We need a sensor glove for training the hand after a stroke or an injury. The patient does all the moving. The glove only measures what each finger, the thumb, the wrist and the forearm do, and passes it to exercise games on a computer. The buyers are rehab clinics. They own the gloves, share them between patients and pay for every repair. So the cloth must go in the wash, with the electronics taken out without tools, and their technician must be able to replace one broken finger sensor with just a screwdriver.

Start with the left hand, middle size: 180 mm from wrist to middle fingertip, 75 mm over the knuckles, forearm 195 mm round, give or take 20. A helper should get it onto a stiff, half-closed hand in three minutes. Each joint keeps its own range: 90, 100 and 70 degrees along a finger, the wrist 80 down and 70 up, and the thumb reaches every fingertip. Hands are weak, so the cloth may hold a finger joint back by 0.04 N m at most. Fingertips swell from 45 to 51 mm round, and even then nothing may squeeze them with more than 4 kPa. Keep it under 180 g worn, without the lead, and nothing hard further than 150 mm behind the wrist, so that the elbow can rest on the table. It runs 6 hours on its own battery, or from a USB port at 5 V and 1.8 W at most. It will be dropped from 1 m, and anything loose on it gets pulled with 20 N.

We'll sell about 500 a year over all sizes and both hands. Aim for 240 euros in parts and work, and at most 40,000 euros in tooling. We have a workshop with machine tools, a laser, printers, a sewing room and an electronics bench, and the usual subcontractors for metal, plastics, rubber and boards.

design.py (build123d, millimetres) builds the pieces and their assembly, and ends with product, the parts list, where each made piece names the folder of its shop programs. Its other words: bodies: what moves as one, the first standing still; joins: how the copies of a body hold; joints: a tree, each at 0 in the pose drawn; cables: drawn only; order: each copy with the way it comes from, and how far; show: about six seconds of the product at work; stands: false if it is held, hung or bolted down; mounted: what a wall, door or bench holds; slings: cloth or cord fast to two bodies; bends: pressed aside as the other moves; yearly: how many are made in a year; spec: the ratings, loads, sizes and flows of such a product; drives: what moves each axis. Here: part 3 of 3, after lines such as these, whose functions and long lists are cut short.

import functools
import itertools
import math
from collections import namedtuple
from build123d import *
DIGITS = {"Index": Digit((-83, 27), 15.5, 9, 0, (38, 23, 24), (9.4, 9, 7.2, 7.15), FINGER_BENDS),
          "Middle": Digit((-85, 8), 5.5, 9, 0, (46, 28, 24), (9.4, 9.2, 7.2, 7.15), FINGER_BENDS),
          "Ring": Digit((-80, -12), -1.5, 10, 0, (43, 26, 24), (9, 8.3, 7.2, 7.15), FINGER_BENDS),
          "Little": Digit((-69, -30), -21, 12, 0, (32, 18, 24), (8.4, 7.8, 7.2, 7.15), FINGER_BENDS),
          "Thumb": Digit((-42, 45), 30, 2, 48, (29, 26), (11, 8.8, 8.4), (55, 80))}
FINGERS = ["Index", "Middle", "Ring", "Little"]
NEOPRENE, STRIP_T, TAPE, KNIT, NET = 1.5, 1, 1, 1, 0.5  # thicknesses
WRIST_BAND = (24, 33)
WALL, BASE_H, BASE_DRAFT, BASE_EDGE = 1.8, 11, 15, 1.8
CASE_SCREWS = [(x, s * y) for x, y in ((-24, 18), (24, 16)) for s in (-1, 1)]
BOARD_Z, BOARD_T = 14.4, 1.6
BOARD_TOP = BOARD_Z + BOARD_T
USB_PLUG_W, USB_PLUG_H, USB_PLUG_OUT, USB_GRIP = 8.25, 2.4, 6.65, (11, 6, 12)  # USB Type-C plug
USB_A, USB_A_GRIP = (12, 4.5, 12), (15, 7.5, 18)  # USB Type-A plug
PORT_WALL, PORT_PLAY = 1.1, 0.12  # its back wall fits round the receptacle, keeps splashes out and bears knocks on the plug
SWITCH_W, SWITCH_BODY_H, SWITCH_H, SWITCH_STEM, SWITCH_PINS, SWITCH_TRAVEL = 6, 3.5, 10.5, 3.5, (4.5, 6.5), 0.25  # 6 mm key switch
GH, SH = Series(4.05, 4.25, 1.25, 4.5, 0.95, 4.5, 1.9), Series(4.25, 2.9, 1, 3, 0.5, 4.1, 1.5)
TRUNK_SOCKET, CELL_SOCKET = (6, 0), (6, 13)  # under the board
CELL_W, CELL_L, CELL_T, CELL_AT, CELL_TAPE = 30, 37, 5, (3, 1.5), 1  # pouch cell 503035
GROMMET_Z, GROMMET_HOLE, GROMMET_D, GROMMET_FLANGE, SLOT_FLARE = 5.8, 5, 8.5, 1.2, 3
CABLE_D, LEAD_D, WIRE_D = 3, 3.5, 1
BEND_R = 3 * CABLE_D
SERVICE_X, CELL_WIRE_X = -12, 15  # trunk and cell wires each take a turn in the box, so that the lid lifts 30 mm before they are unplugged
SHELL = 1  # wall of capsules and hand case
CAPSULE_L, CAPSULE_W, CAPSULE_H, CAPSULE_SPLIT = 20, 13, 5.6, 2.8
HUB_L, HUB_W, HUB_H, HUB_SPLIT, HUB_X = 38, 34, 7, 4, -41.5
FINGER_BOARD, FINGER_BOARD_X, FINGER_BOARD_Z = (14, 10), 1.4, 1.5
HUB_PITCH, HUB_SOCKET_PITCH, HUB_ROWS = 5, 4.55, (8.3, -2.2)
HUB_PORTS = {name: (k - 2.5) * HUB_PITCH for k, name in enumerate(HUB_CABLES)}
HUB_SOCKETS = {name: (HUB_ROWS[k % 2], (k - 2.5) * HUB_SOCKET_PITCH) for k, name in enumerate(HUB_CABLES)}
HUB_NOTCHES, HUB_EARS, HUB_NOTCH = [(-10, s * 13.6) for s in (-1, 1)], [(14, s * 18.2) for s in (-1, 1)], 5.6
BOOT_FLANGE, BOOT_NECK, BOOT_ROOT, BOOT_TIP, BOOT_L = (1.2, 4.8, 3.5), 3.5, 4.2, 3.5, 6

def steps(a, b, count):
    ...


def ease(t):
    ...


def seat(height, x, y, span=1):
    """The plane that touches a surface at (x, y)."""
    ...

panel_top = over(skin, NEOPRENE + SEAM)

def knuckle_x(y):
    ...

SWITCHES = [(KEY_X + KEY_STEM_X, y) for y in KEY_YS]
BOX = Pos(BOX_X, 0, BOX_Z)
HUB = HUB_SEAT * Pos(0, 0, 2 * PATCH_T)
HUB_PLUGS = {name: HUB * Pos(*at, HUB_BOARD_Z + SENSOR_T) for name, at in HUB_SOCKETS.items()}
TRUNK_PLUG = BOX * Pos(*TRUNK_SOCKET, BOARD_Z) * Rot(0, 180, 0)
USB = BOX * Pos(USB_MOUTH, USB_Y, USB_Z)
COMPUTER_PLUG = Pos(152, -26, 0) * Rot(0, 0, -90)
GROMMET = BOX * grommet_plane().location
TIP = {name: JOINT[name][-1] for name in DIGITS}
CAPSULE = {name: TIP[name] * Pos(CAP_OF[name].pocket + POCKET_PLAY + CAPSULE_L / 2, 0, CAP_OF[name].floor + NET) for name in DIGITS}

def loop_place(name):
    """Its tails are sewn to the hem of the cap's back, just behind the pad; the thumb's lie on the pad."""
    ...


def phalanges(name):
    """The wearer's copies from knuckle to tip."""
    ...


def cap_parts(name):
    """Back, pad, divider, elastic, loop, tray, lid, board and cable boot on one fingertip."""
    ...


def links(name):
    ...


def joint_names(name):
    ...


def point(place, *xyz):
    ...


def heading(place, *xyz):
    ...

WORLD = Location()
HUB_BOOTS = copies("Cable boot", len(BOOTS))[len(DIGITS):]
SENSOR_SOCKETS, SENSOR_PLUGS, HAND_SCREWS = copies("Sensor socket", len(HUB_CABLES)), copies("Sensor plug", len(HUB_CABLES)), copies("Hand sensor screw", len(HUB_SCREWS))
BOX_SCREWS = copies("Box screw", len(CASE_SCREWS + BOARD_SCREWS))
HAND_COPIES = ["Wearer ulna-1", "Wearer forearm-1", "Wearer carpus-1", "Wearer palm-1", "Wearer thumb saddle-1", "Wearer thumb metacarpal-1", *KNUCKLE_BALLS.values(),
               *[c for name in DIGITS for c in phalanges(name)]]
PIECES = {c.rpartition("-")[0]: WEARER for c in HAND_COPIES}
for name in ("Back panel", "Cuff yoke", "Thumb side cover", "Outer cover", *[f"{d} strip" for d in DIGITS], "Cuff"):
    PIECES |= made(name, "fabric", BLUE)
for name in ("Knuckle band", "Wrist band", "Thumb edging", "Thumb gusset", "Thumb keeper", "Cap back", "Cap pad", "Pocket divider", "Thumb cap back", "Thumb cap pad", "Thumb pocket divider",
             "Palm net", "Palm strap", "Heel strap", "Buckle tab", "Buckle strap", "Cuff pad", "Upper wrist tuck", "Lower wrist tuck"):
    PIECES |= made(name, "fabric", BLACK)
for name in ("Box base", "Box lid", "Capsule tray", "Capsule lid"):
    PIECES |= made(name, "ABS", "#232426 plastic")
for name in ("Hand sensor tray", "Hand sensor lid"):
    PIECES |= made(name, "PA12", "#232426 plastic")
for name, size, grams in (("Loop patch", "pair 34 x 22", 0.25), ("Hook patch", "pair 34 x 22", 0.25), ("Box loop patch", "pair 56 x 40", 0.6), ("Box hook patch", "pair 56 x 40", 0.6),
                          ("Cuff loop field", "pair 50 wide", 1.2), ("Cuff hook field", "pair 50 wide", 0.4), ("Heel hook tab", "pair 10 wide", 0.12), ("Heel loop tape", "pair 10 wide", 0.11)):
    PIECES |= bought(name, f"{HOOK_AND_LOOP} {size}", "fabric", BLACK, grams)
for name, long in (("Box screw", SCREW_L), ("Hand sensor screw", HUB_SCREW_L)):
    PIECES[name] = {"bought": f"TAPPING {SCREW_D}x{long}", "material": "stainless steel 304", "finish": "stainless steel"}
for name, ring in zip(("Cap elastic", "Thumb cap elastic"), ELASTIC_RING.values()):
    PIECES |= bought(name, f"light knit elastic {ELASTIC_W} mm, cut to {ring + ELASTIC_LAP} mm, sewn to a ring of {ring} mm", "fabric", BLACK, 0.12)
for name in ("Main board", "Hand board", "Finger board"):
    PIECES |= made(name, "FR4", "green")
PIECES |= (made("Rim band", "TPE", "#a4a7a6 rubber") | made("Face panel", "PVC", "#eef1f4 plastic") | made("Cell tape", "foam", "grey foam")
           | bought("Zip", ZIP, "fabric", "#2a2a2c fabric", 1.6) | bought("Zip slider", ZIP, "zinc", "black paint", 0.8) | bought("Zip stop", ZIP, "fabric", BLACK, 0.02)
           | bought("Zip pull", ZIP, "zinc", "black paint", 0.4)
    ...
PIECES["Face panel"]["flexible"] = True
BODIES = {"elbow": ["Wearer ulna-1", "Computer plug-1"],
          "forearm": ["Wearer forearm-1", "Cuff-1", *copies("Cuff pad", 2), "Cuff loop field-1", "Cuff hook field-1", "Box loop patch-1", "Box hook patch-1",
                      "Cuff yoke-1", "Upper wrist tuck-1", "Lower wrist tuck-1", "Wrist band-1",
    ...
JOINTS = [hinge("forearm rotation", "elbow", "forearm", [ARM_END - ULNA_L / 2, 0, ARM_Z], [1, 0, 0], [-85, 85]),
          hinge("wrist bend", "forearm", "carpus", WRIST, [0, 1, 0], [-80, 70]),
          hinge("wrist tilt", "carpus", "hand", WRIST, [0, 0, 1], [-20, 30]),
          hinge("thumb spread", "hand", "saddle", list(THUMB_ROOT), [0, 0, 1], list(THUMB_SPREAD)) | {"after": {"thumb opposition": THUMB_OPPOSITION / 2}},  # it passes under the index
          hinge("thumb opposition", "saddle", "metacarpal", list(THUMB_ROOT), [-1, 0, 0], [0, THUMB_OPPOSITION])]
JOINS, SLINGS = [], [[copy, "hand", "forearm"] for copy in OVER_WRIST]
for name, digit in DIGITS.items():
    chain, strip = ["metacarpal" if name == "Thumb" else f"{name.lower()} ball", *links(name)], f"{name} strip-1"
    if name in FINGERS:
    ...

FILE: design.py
for k, (key_name, (x, y)) in enumerate(zip(("power key", "zero key", "radio key"), SWITCHES)):
    BODIES[key_name] = [f"Key switch stem-{k + 1}"]
    JOINTS.append({"name": key_name, "type": "slide", "on": "forearm", "moves": key_name, "at": point(BOX, x, y, BOARD_TOP + SWITCH_BODY_H), "axis": [0, 0, -1], "range": [0, SWITCH_TRAVEL]})
    JOINS += [[f"Key switch body-{k + 1}", "Main board-1", "solder"]]

JOINS += [[a, b, "sew"] for a, b in (
    ("Back panel-1", "Cuff yoke-1"), ("Wrist band-1", "Cuff yoke-1"), ("Zip stop-1", "Wrist band-1"),
    ("Cuff yoke-1", "Upper wrist tuck-1"), ("Upper wrist tuck-1", "Lower wrist tuck-1"), ("Lower wrist tuck-1", "Cuff-1"),
    ("Cuff pad-1", "Cuff-1"), ("Cuff pad-2", "Cuff-1"), ("Cuff loop field-1", "Cuff-1"), ("Cuff hook field-1", "Cuff-1"), ("Box loop patch-1", "Cuff-1"), ("Loop patch-1", "Back panel-1"),
    *[(cover, other) for cover in ("Thumb side cover-1", "Outer cover-1") for other in ("Back panel-1", "Zip-1", "Knuckle band-1", "Wrist band-1")],
    ("Thumb edging-1", "Thumb side cover-1"), ("Thumb gusset-1", "Back panel-1"), ("Thumb keeper-1", "Thumb gusset-1"),
    ("Palm strap-1", "Back panel-1"), ("Heel strap-1", "Back panel-1"), ("Heel hook tab-1", "Back panel-1"), ("Heel loop tape-1", "Heel strap-1"),
    ("Palm net-1", "Palm strap-1"), ("Palm net-1", "Heel strap-1"), ("Buckle tab-1", "Knuckle band-1"), ("Buckle strap-1", "Palm strap-1"))]
JOINS += [["Box hook patch-1", "Box base-1", "glue"], ["Hook patch-1", "Hand sensor tray-1", "glue"], ["Hand board-1", "Hand sensor tray-1", "glue"],
          ["Face panel-1", "Box lid-1", "glue"], ["Cell tape-1", "Box base-1", "glue"], ["Cell-1", "Cell tape-1", "glue"],
          *[[socket, "Main board-1", "solder"] for socket in ("USB socket-1", "Trunk socket-1", "Cell socket-1")], *[[socket, "Hand board-1", "solder"] for socket in SENSOR_SOCKETS],
          # Springs, latches or ribs hold the plugs, and all come out by hand
          ["USB plug-1", "USB socket-1", "press"], ["Trunk plug-1", "Trunk socket-1", "press"], ["Cell plug-1", "Cell socket-1", "press"],
          *[[plug, socket, "press"] for plug, socket in zip(SENSOR_PLUGS, SENSOR_SOCKETS)]]

# All of a finger cable's slack stands in its free arch, so that nothing slides under the knuckle band or the buckle, and each finger bends alone.
# A fist needs 112, 131, 118 and 96 mm, with the cable on the crown of every joint.
# Each arch: where it dives under the band and its heading there in plan, how far it bows toward the thumb and leans toward the tip, and its length
Arch = namedtuple("Arch", "y turn bow lean long")
ARCHES = {"Index": Arch(30, -38, 16, 0, 116), "Middle": Arch(19, -14, 13, -2, 134), "Ring": Arch(-14, 0, -5, 2, 122), "Little": Arch(-32.5, 16, 5, 7, 100)}
ARCH_UP, ARCH_STEPS, ARCH_STOPS = (0, -0.05, 1), 16, range(6, 27, 2)  # the way that they stand, steps along one flank, and those at which the cable has a stop
# The thumb's cable has all its slack in such an arch too, upright over the keeper, which opens into a bow as the thumb folds across the palm.
# It comes down on the gusset and dives under the cover's open hem: the place and its heading there, and the arch's bow, lean and length
THUMB_DIVE = ((-27, 39, 36), (3, -4, -0.2))
THUMB_BOW, THUMB_LEAN, THUMB_ARCH_L, THUMB_STOPS = 4, 8, 130, range(4, 29, 2)
# Ways under the covers, as x, y, heading in plan and height off the panel: past the hand sensor and its ears, and round a bend behind it.
# The cables of fingers and thumb lie still there, in two layers; the trunk has a loop of its own in the upper one, which pays out 40 mm to the wrist
ON_TAIL, UPPER, LANE_PITCH = STRIP_T + 0.15, CABLE_D + 0.2, CABLE_D + 0.3
FRONT_LANE, EAR_LANE, EAR_X = HUB_W / 2 + 2.5, HUB_EARS[1][1] + 4.2, HUB_X + HUB_EARS[1][0] - 1
LANES = {"Index": [(-62, FRONT_LANE + LANE_PITCH, 0, ON_TAIL), (EAR_X, EAR_LANE + LANE_PITCH, 0, 1), (-15, 21.4, -24, 1.3)],
         "Middle": [(-62, FRONT_LANE, 0, ON_TAIL), (EAR_X, EAR_LANE, 0, 0.4)],
         "Ring": [(-58, -FRONT_LANE, -8, ON_TAIL), (EAR_X, -EAR_LANE, 0, 1.8)],
         "Little": [(-57, -FRONT_LANE - LANE_PITCH - 3.5, 16, ON_TAIL + TAPE + 0.6), (EAR_X, -EAR_LANE - LANE_PITCH, 0, 1.5)],
         "Thumb": [(-19.5, 29.8, -42, 1.3), (-8, 24.2, -12, 1.3)]}
# each bend: x where it begins, y of the leg that leads to it, height off the panel; and where a long leg begins to climb to its boot
CABLE_BENDS = {"Thumb": (13, 21.8, 0.1), "Index": (-7, 19, 0.3), "Middle": (-10.3, 15.8, 0.2), "Ring": (-7.3, -16.5, UPPER + 0.6), "Little": (-4, -19.8, UPPER + 0.2)}
CLIMB_X, FOLD_X = -3, 6  # behind the wrist's fold, cables go with the forearm
TRUNK_LOOP = [(0.2, 17, 0, UPPER + 0.3), (9.2, 8, -90, UPPER), (9.2, -10, -90, UPPER + 0.85), (18.2, -19, 0, 0.6), (27.2, -10, 90, 1.5), (30, -3, 45, 3.8)]


def stop(body, place, at, way):
    return [body, point(place, *at), heading(place, *way)]


def on_panel(x, y, turn, lift=0, climb=0):
    u, v = math.cos(math.radians(turn)), math.sin(math.radians(turn))
    here = seat(panel_top, x, y)
    rise = (panel_top(x + u, y + v) - panel_top(x - u, y - v)) / 2 + climb
    return stop("forearm" if x > FOLD_X else "hand", WORLD, here.origin + here.z_dir * (CABLE_D / 2) + Vector(0, 0, lift), (u, v, rise))


def into_hub(name):
    """Through its boot, and into its plug on the hand board."""
    near = HUB_ROWS[0] + SH.rear - HUB_SOCKETS[name][0]
    return [*[stop("hand", HUB, (HUB_L / 2 + x, HUB_PORTS[name], HUB_SPLIT), (-1, 0, 0)) for x in (BOOT_L, -SHELL)],
            *[stop("hand", HUB_PLUGS[name], (x, 0, SH.z), (-1, 0, 0)) for x in sorted({max(near - SH.rear, SH.rear), SH.rear}, reverse=True)]]


def from_capsule(name):
    """Off the finger board and out through the boot, whose tip lies in the cap's mouth."""
    return [stop(links(name)[-1], CAPSULE[name], (x, 0, CAPSULE_SPLIT), (-1, 0, 0)) for x in (FINGER_BOARD_X - FINGER_BOARD[0] / 2, -CAPSULE_L / 2 - BOOT_L)]


def under_covers(name):
    x, y, lift = CABLE_BENDS[name]
    port = HUB_PORTS[name]
    side = math.copysign(1, port - y)
    quarters = ((y + side * BEND_R, (0, 45, 90)), (port - side * BEND_R, (90, 135)))
    bend = [(x + BEND_R * math.sin(math.radians(a)), middle - side * BEND_R * math.cos(math.radians(a)), side * a, lift) for middle, angles in quarters for a in angles]
    leg = [(u, port, 180, lift) for u in (x, CLIMB_X) if x > CLIMB_X]
    return [*[on_panel(*row) for row in (*LANES[name], *bend, *leg)], *into_hub(name)]


def arch(body, start, end, bow, lean, long, stops=ARCH_STOPS):
    """Stops along a free arch of that length. On each flank its slope swings like a sine, as that of a cable held at both ends does."""
    start, end, up = Vector(start), Vector(end), Vector(ARCH_UP).normalized().rotate(Axis.Y, -lean)
    rise = (end - start).dot(up)
    span = end - start - up * rise

    def shape(steepest):
        flank = [Vector(), *itertools.accumulate(Vector(1, 0).rotate(Axis.Z, steepest * math.sin(math.pi * (k + 0.5) / ARCH_STEPS)) for k in range(ARCH_STEPS))]
        size, more = span.length / 2 / flank[-1].X, rise / 2 / flank[-1].Y
        points = [*[p * (size + more) for p in flank[:-1]], *[Vector(span.length, rise) + Vector(-p.X, p.Y) * (size - more) for p in flank[::-1]]]
        return [start + span * u + up.cross(span.normalized()) * 4 * bow * u * (1 - u) + up * z for u, z in ((p.X / span.length, p.Y) for p in points)]

    points = min(map(shape, steps(70, 120, 100)), key=lambda way: abs(sum((q - p).length for p, q in itertools.pairwise(way)) - long))
    return [stop(body, WORLD, points[k], points[k + 1] - points[k - 1]) for k in stops]


def finger_cable(name):
    a, out = ARCHES[name], from_capsule(name)
    dive = on_panel(knuckle_x(a.y), a.y, a.turn, ON_TAIL + 0.5, climb=-0.1)
    return [*out, *arch(links(name)[0], out[-1][1], dive[1], a.bow, a.lean, a.long), dive, *under_covers(name)]


def thumb_cable():
    out, dive = from_capsule("Thumb"), stop("hand", WORLD, *THUMB_DIVE)
    return [*out, *arch("metacarpal", out[-1][1], dive[1], THUMB_BOW, THUMB_LEAN, THUMB_ARCH_L, THUMB_STOPS), dive, *under_covers("Thumb")]


CELL_TOP = WALL + CELL_TAPE + CELL_T


def cell_wire(k):
    """Out of the cell's far end, back along its top, and round into the plug."""
    aside = (k - 1) * GH.pitch
    near, far = CELL_SOCKET[0] + aside, CELL_WIRE_X - aside
    start, end, reach = CELL_AT[1] - CELL_L / 2, CELL_SOCKET[1] + GH.rear, (far - near) / 2
    low, mid, high = CELL_TOP - CELL_T / 2, CELL_TOP + WIRE_D, BOARD_Z - GH.z
    way = [((near, start, low), (0, -1, 0)), ((near + reach, start - reach, (low + mid) / 2), (1, 0, 0.4)), ((far, start, mid), (0, 1, 0)),
           ((far, end, mid), (0, 1, 0)), ((near + reach, end + reach, (mid + high) / 2), (-1, 0, 0.4)), ((near, end, high), (0, -1, 0))]
    return [stop("forearm", BOX, *row) for row in way]


def service_loop():
    """One turn between cell and board, climbing over itself."""
    low, high = CELL_TOP + CABLE_D / 2 + 0.1, BOARD_Z - CABLE_D / 2 - 0.2
    return [stop("forearm", BOX * Pos(SERVICE_X, -BEND_R, low + (high - low) * ease(turn / 240 - 0.5)) * Rot(0, 0, -turn), (0, BEND_R, 0), (1, 0, 0)) for turn in steps(0, 360, 4)]


TRUNK = [*[[body, at, [-v for v in way]] for body, at, way in into_hub("Trunk")[::-1]], *[on_panel(*row, climb=0.2 * (row[0] > WRIST_BAND[0])) for row in TRUNK_LOOP],
         *[stop("forearm", GROMMET, (0, 0, z), (0, 0, -1)) for z in (GROMMET_FLANGE, -WALL - GROMMET_FLANGE - 2.5)],
         *service_loop(), stop("forearm", TRUNK_PLUG, (GH.rear, 0, GH.z), (-1, 0, 0))]
LEAD = [stop("forearm", USB, (USB_PLUG_OUT - 6.2 + USB_GRIP[2] + 8, 0, 0), (1, 0, 0)), stop("elbow", WORLD, (156, 10, 40), (0, 0, -1)),
        stop("elbow", COMPUTER_PLUG, (0, 0, USB_A_GRIP[1] / 2), (1, 0, 0))]


def put(*names, way=(0, 0, 1), travel=40):
    return {"put": list(names), "from": list(way), "travel": travel}


def pod_steps(place, tray, *layers):
    return [{"put": [tray]}, *[put(*names, way=heading(place, 0, 0, 1), travel=10) for names in layers]]


DOWN = (0, 0, -1)
# The base is sewn off the hand. With zip and buckle open, the finished harness goes in under the wrist band's stretched middle, and each capsule on under the knuckle band into
# its cap, whose flap stretches over it. It comes out the same way for washing, with no screw undone. Here all is laid on the hand, layer by layer
ORDER = [{"put": HAND_COPIES}, put("Lower wrist tuck-1"), put("Upper wrist tuck-1"), {"put": ["Cuff-1"], "in_place": "wound"},
         put("Cuff loop field-1", "Cuff hook field-1", way=(1, 0, 0), travel=70), put("Box loop patch-1"), put("Cuff pad-1", "Cuff pad-2"),
         put("Palm net-1", way=DOWN), *[{"put": [cap_parts(name)[3]], "in_place": "opened"} for name in DIGITS],
         {"put": ["Thumb keeper-1"], "in_place": "wound"}, {"put": ["Thumb strip-1"], "in_place": "threaded"},
         put("Back panel-1"), put("Cuff yoke-1"), *[put(f"{name} strip-1") for name in FINGERS], put("Thumb gusset-1"), put("Loop patch-1"),
         put("Heel hook tab-1", way=(0, -1, 0)), put("Heel loop tape-1", way=(0, -1, -1)), {"put": ["Palm strap-1"], "in_place": "wound"}, {"put": ["Heel strap-1"], "in_place": "wound"},
         {"group": "hand board", "steps": [*pod_steps(HUB, "Hand board-1", SENSOR_SOCKETS), put(*SENSOR_PLUGS, way=heading(HUB, 1, 0, 0), travel=4)]},
         {"group": "hand sensor", "steps": [*pod_steps(HUB, "Hand sensor tray-1", ["@hand board"], HUB_BOOTS[::2], HUB_BOOTS[1::2], ["Hand sensor lid-1"], HAND_SCREWS), put("Hook patch-1", way=heading(HUB, 0, 0, -1))]},
         put("@hand sensor"), put("Thumb side cover-1", "Outer cover-1"), put("Knuckle band-1", "Wrist band-1"), put("Thumb edging-1"), put("Zip-1", "Zip slider-1", "Zip pull-1", "Zip stop-1"),
         put("Buckle socket-1", "Buckle plug-1"), {"put": ["Buckle tab-1"], "in_place": "threaded"}, {"put": ["Buckle strap-1"], "in_place": "threaded"}]
for name in DIGITS:
    back, under, divider, elastic, loop, tray, lid, board, boot = cap_parts(name)
    below, ahead = heading(TIP[name], 0, 0, -1), heading(TIP[name], 1, 0, 0)
    ORDER += [{"group": f"{name} capsule", "steps": pod_steps(TIP[name], tray, [board], [boot], [lid])},
              {"group": f"{name} cap", "steps": [{"put": [back]}, *[put(piece, way=below, travel=25) for piece in (f"@{name} capsule", divider, under)],
                                                 put(loop, way=heading(loop_place(name), 1, 0, 0), travel=20)]},
              put(f"@{name} cap", way=ahead, travel=45)]
ORDER += [{"group": "board", "steps": [{"put": ["Main board-1"]}, *[put(f"Key switch body-{k}", f"Key switch stem-{k}") for k in (1, 2, 3)], put("USB socket-1"),
                                       put("Trunk socket-1", "Cell socket-1", way=DOWN)]},
          {"group": "lid", "steps": [{"put": ["Box lid-1"]}, {"put": ["@board"], "path": [[-PORT_WALL - 0.3, 0, 0], [0, 0, -40]]}, put(*BOX_SCREWS[len(CASE_SCREWS):], way=DOWN), put("Face panel-1"),
                                     put("Trunk plug-1", way=(-1, 0, 0), travel=6), put("Cell plug-1", way=(0, 1, 0), travel=4)]},
          {"group": "box", "steps": [{"put": ["Box base-1"]}, put("Cell tape-1"), put("Cell-1"), put("Grommet-1", way=heading(GROMMET, 0, -1, 0), travel=15),
                                     {"put": ["Cable tie-1"], "in_place": "tied"}, put("Rim band-1"), put("@lid"), put(*BOX_SCREWS[:len(CASE_SCREWS)], way=DOWN), put("Box hook patch-1", way=DOWN)]},
          put("@box"), put("USB plug-1", way=(1, 0, 0), travel=30), put("Computer plug-1")]


def curl(names, *angles):
    return {joint: angle for name in names for joint, angle in zip(joint_names(name), angles)}


def spread(*angles):
    return {f"{name.lower()} spread": angle for name, angle in zip(FINGERS, angles)}


product = {
    "name": "Hand rehabilitation sensor glove",
    "yearly": 500,
    "pieces": PIECES,
    "bodies": BODIES,
    "joins": JOINS,
    "joints": JOINTS,
    "slings": SLINGS,
    "bends": [[f"{name} strip-1", bone] for name in FINGERS for bone in phalanges(name)[:-1]],  # a finger that is lifted takes its strip up with it
    "drives": [],  # passive: the wearer moves every axis, and the glove measures
    # Supply: 5 V from the computer's USB port, 0.35 A at most, over the lead and a 0.5 A fuse; or 3.7 V, 0.07 A from the cell, over its three wires.
    # The controller senses the 5 V, and signs on to USB only while it is there.
    # 3.3 V, 0.06 A from the main board's regulator, which the power key starts and the controller holds on, feeds controller, radio, keys, lamps and forearm sensor.
    # Sensor supply: 3.3 V, 0.03 A through a load switch that limits it to 0.09 A; the controller cuts it to reset a hung bus.
    # Trunk (ground, 3.3 V, clock, data, pin for pin): controller's I2C to the hand board, with the hand sensor and an eight-way bus switch.
    # Five finger cables (the same cores; 4 mA each), each plugged into one branch of that switch, to the fingertip sensors. No motors, brakes or stop button.
    "cables": [*[{"d": CABLE_D, "finish": "black rubber", "through": way} for way in (*map(finger_cable, FINGERS), thumb_cable(), TRUNK)],
               *[{"d": WIRE_D, "finish": f"{colour} plastic", "through": cell_wire(k)} for k, colour in enumerate(("red", "yellow", "black"))],
               {"d": LEAD_D, "finish": "black rubber", "through": LEAD}],
    "order": ORDER,
    "show": [{"move": {"wrist bend": 40}, "seconds": 0.8},
             {"move": curl(FINGERS, 48, 62, 30) | curl(["Thumb"], 20, 42), "seconds": 1.1},
             {"move": curl(DIGITS, 0, 0, 0) | spread(-10, -4, 6, 12), "seconds": 0.9},
             {"move": curl(["Index"], 26, 60, 32) | spread(-10, 0, 0, 0) | {"thumb spread": 8, "thumb opposition": 40}, "seconds": 0.9},
             {"move": curl(["Index"], 0, 0, 0) | {"index spread": 0, "thumb spread": 0, "thumb opposition": 0, "wrist bend": -20}, "seconds": 1.1},
             {"move": {"wrist bend": 20, "wrist tilt": 20}, "seconds": 0.8},
             {"move": {"wrist tilt": -10, "forearm rotation": 35}, "seconds": 0.9},
             {"move": {"wrist tilt": 0, "forearm rotation": 0, "wrist bend": 0}, "seconds": 0.9}],
    "stands": False,
    "mounted": ["Wearer ulna-1"],  # it is worn, and the wearer's elbow carries it
    "spec": {"grams": 135, "volts": 5, "watts": 1.8, "run_hours": 6, "use": "worn, held", "drop_mm": 1000},
}
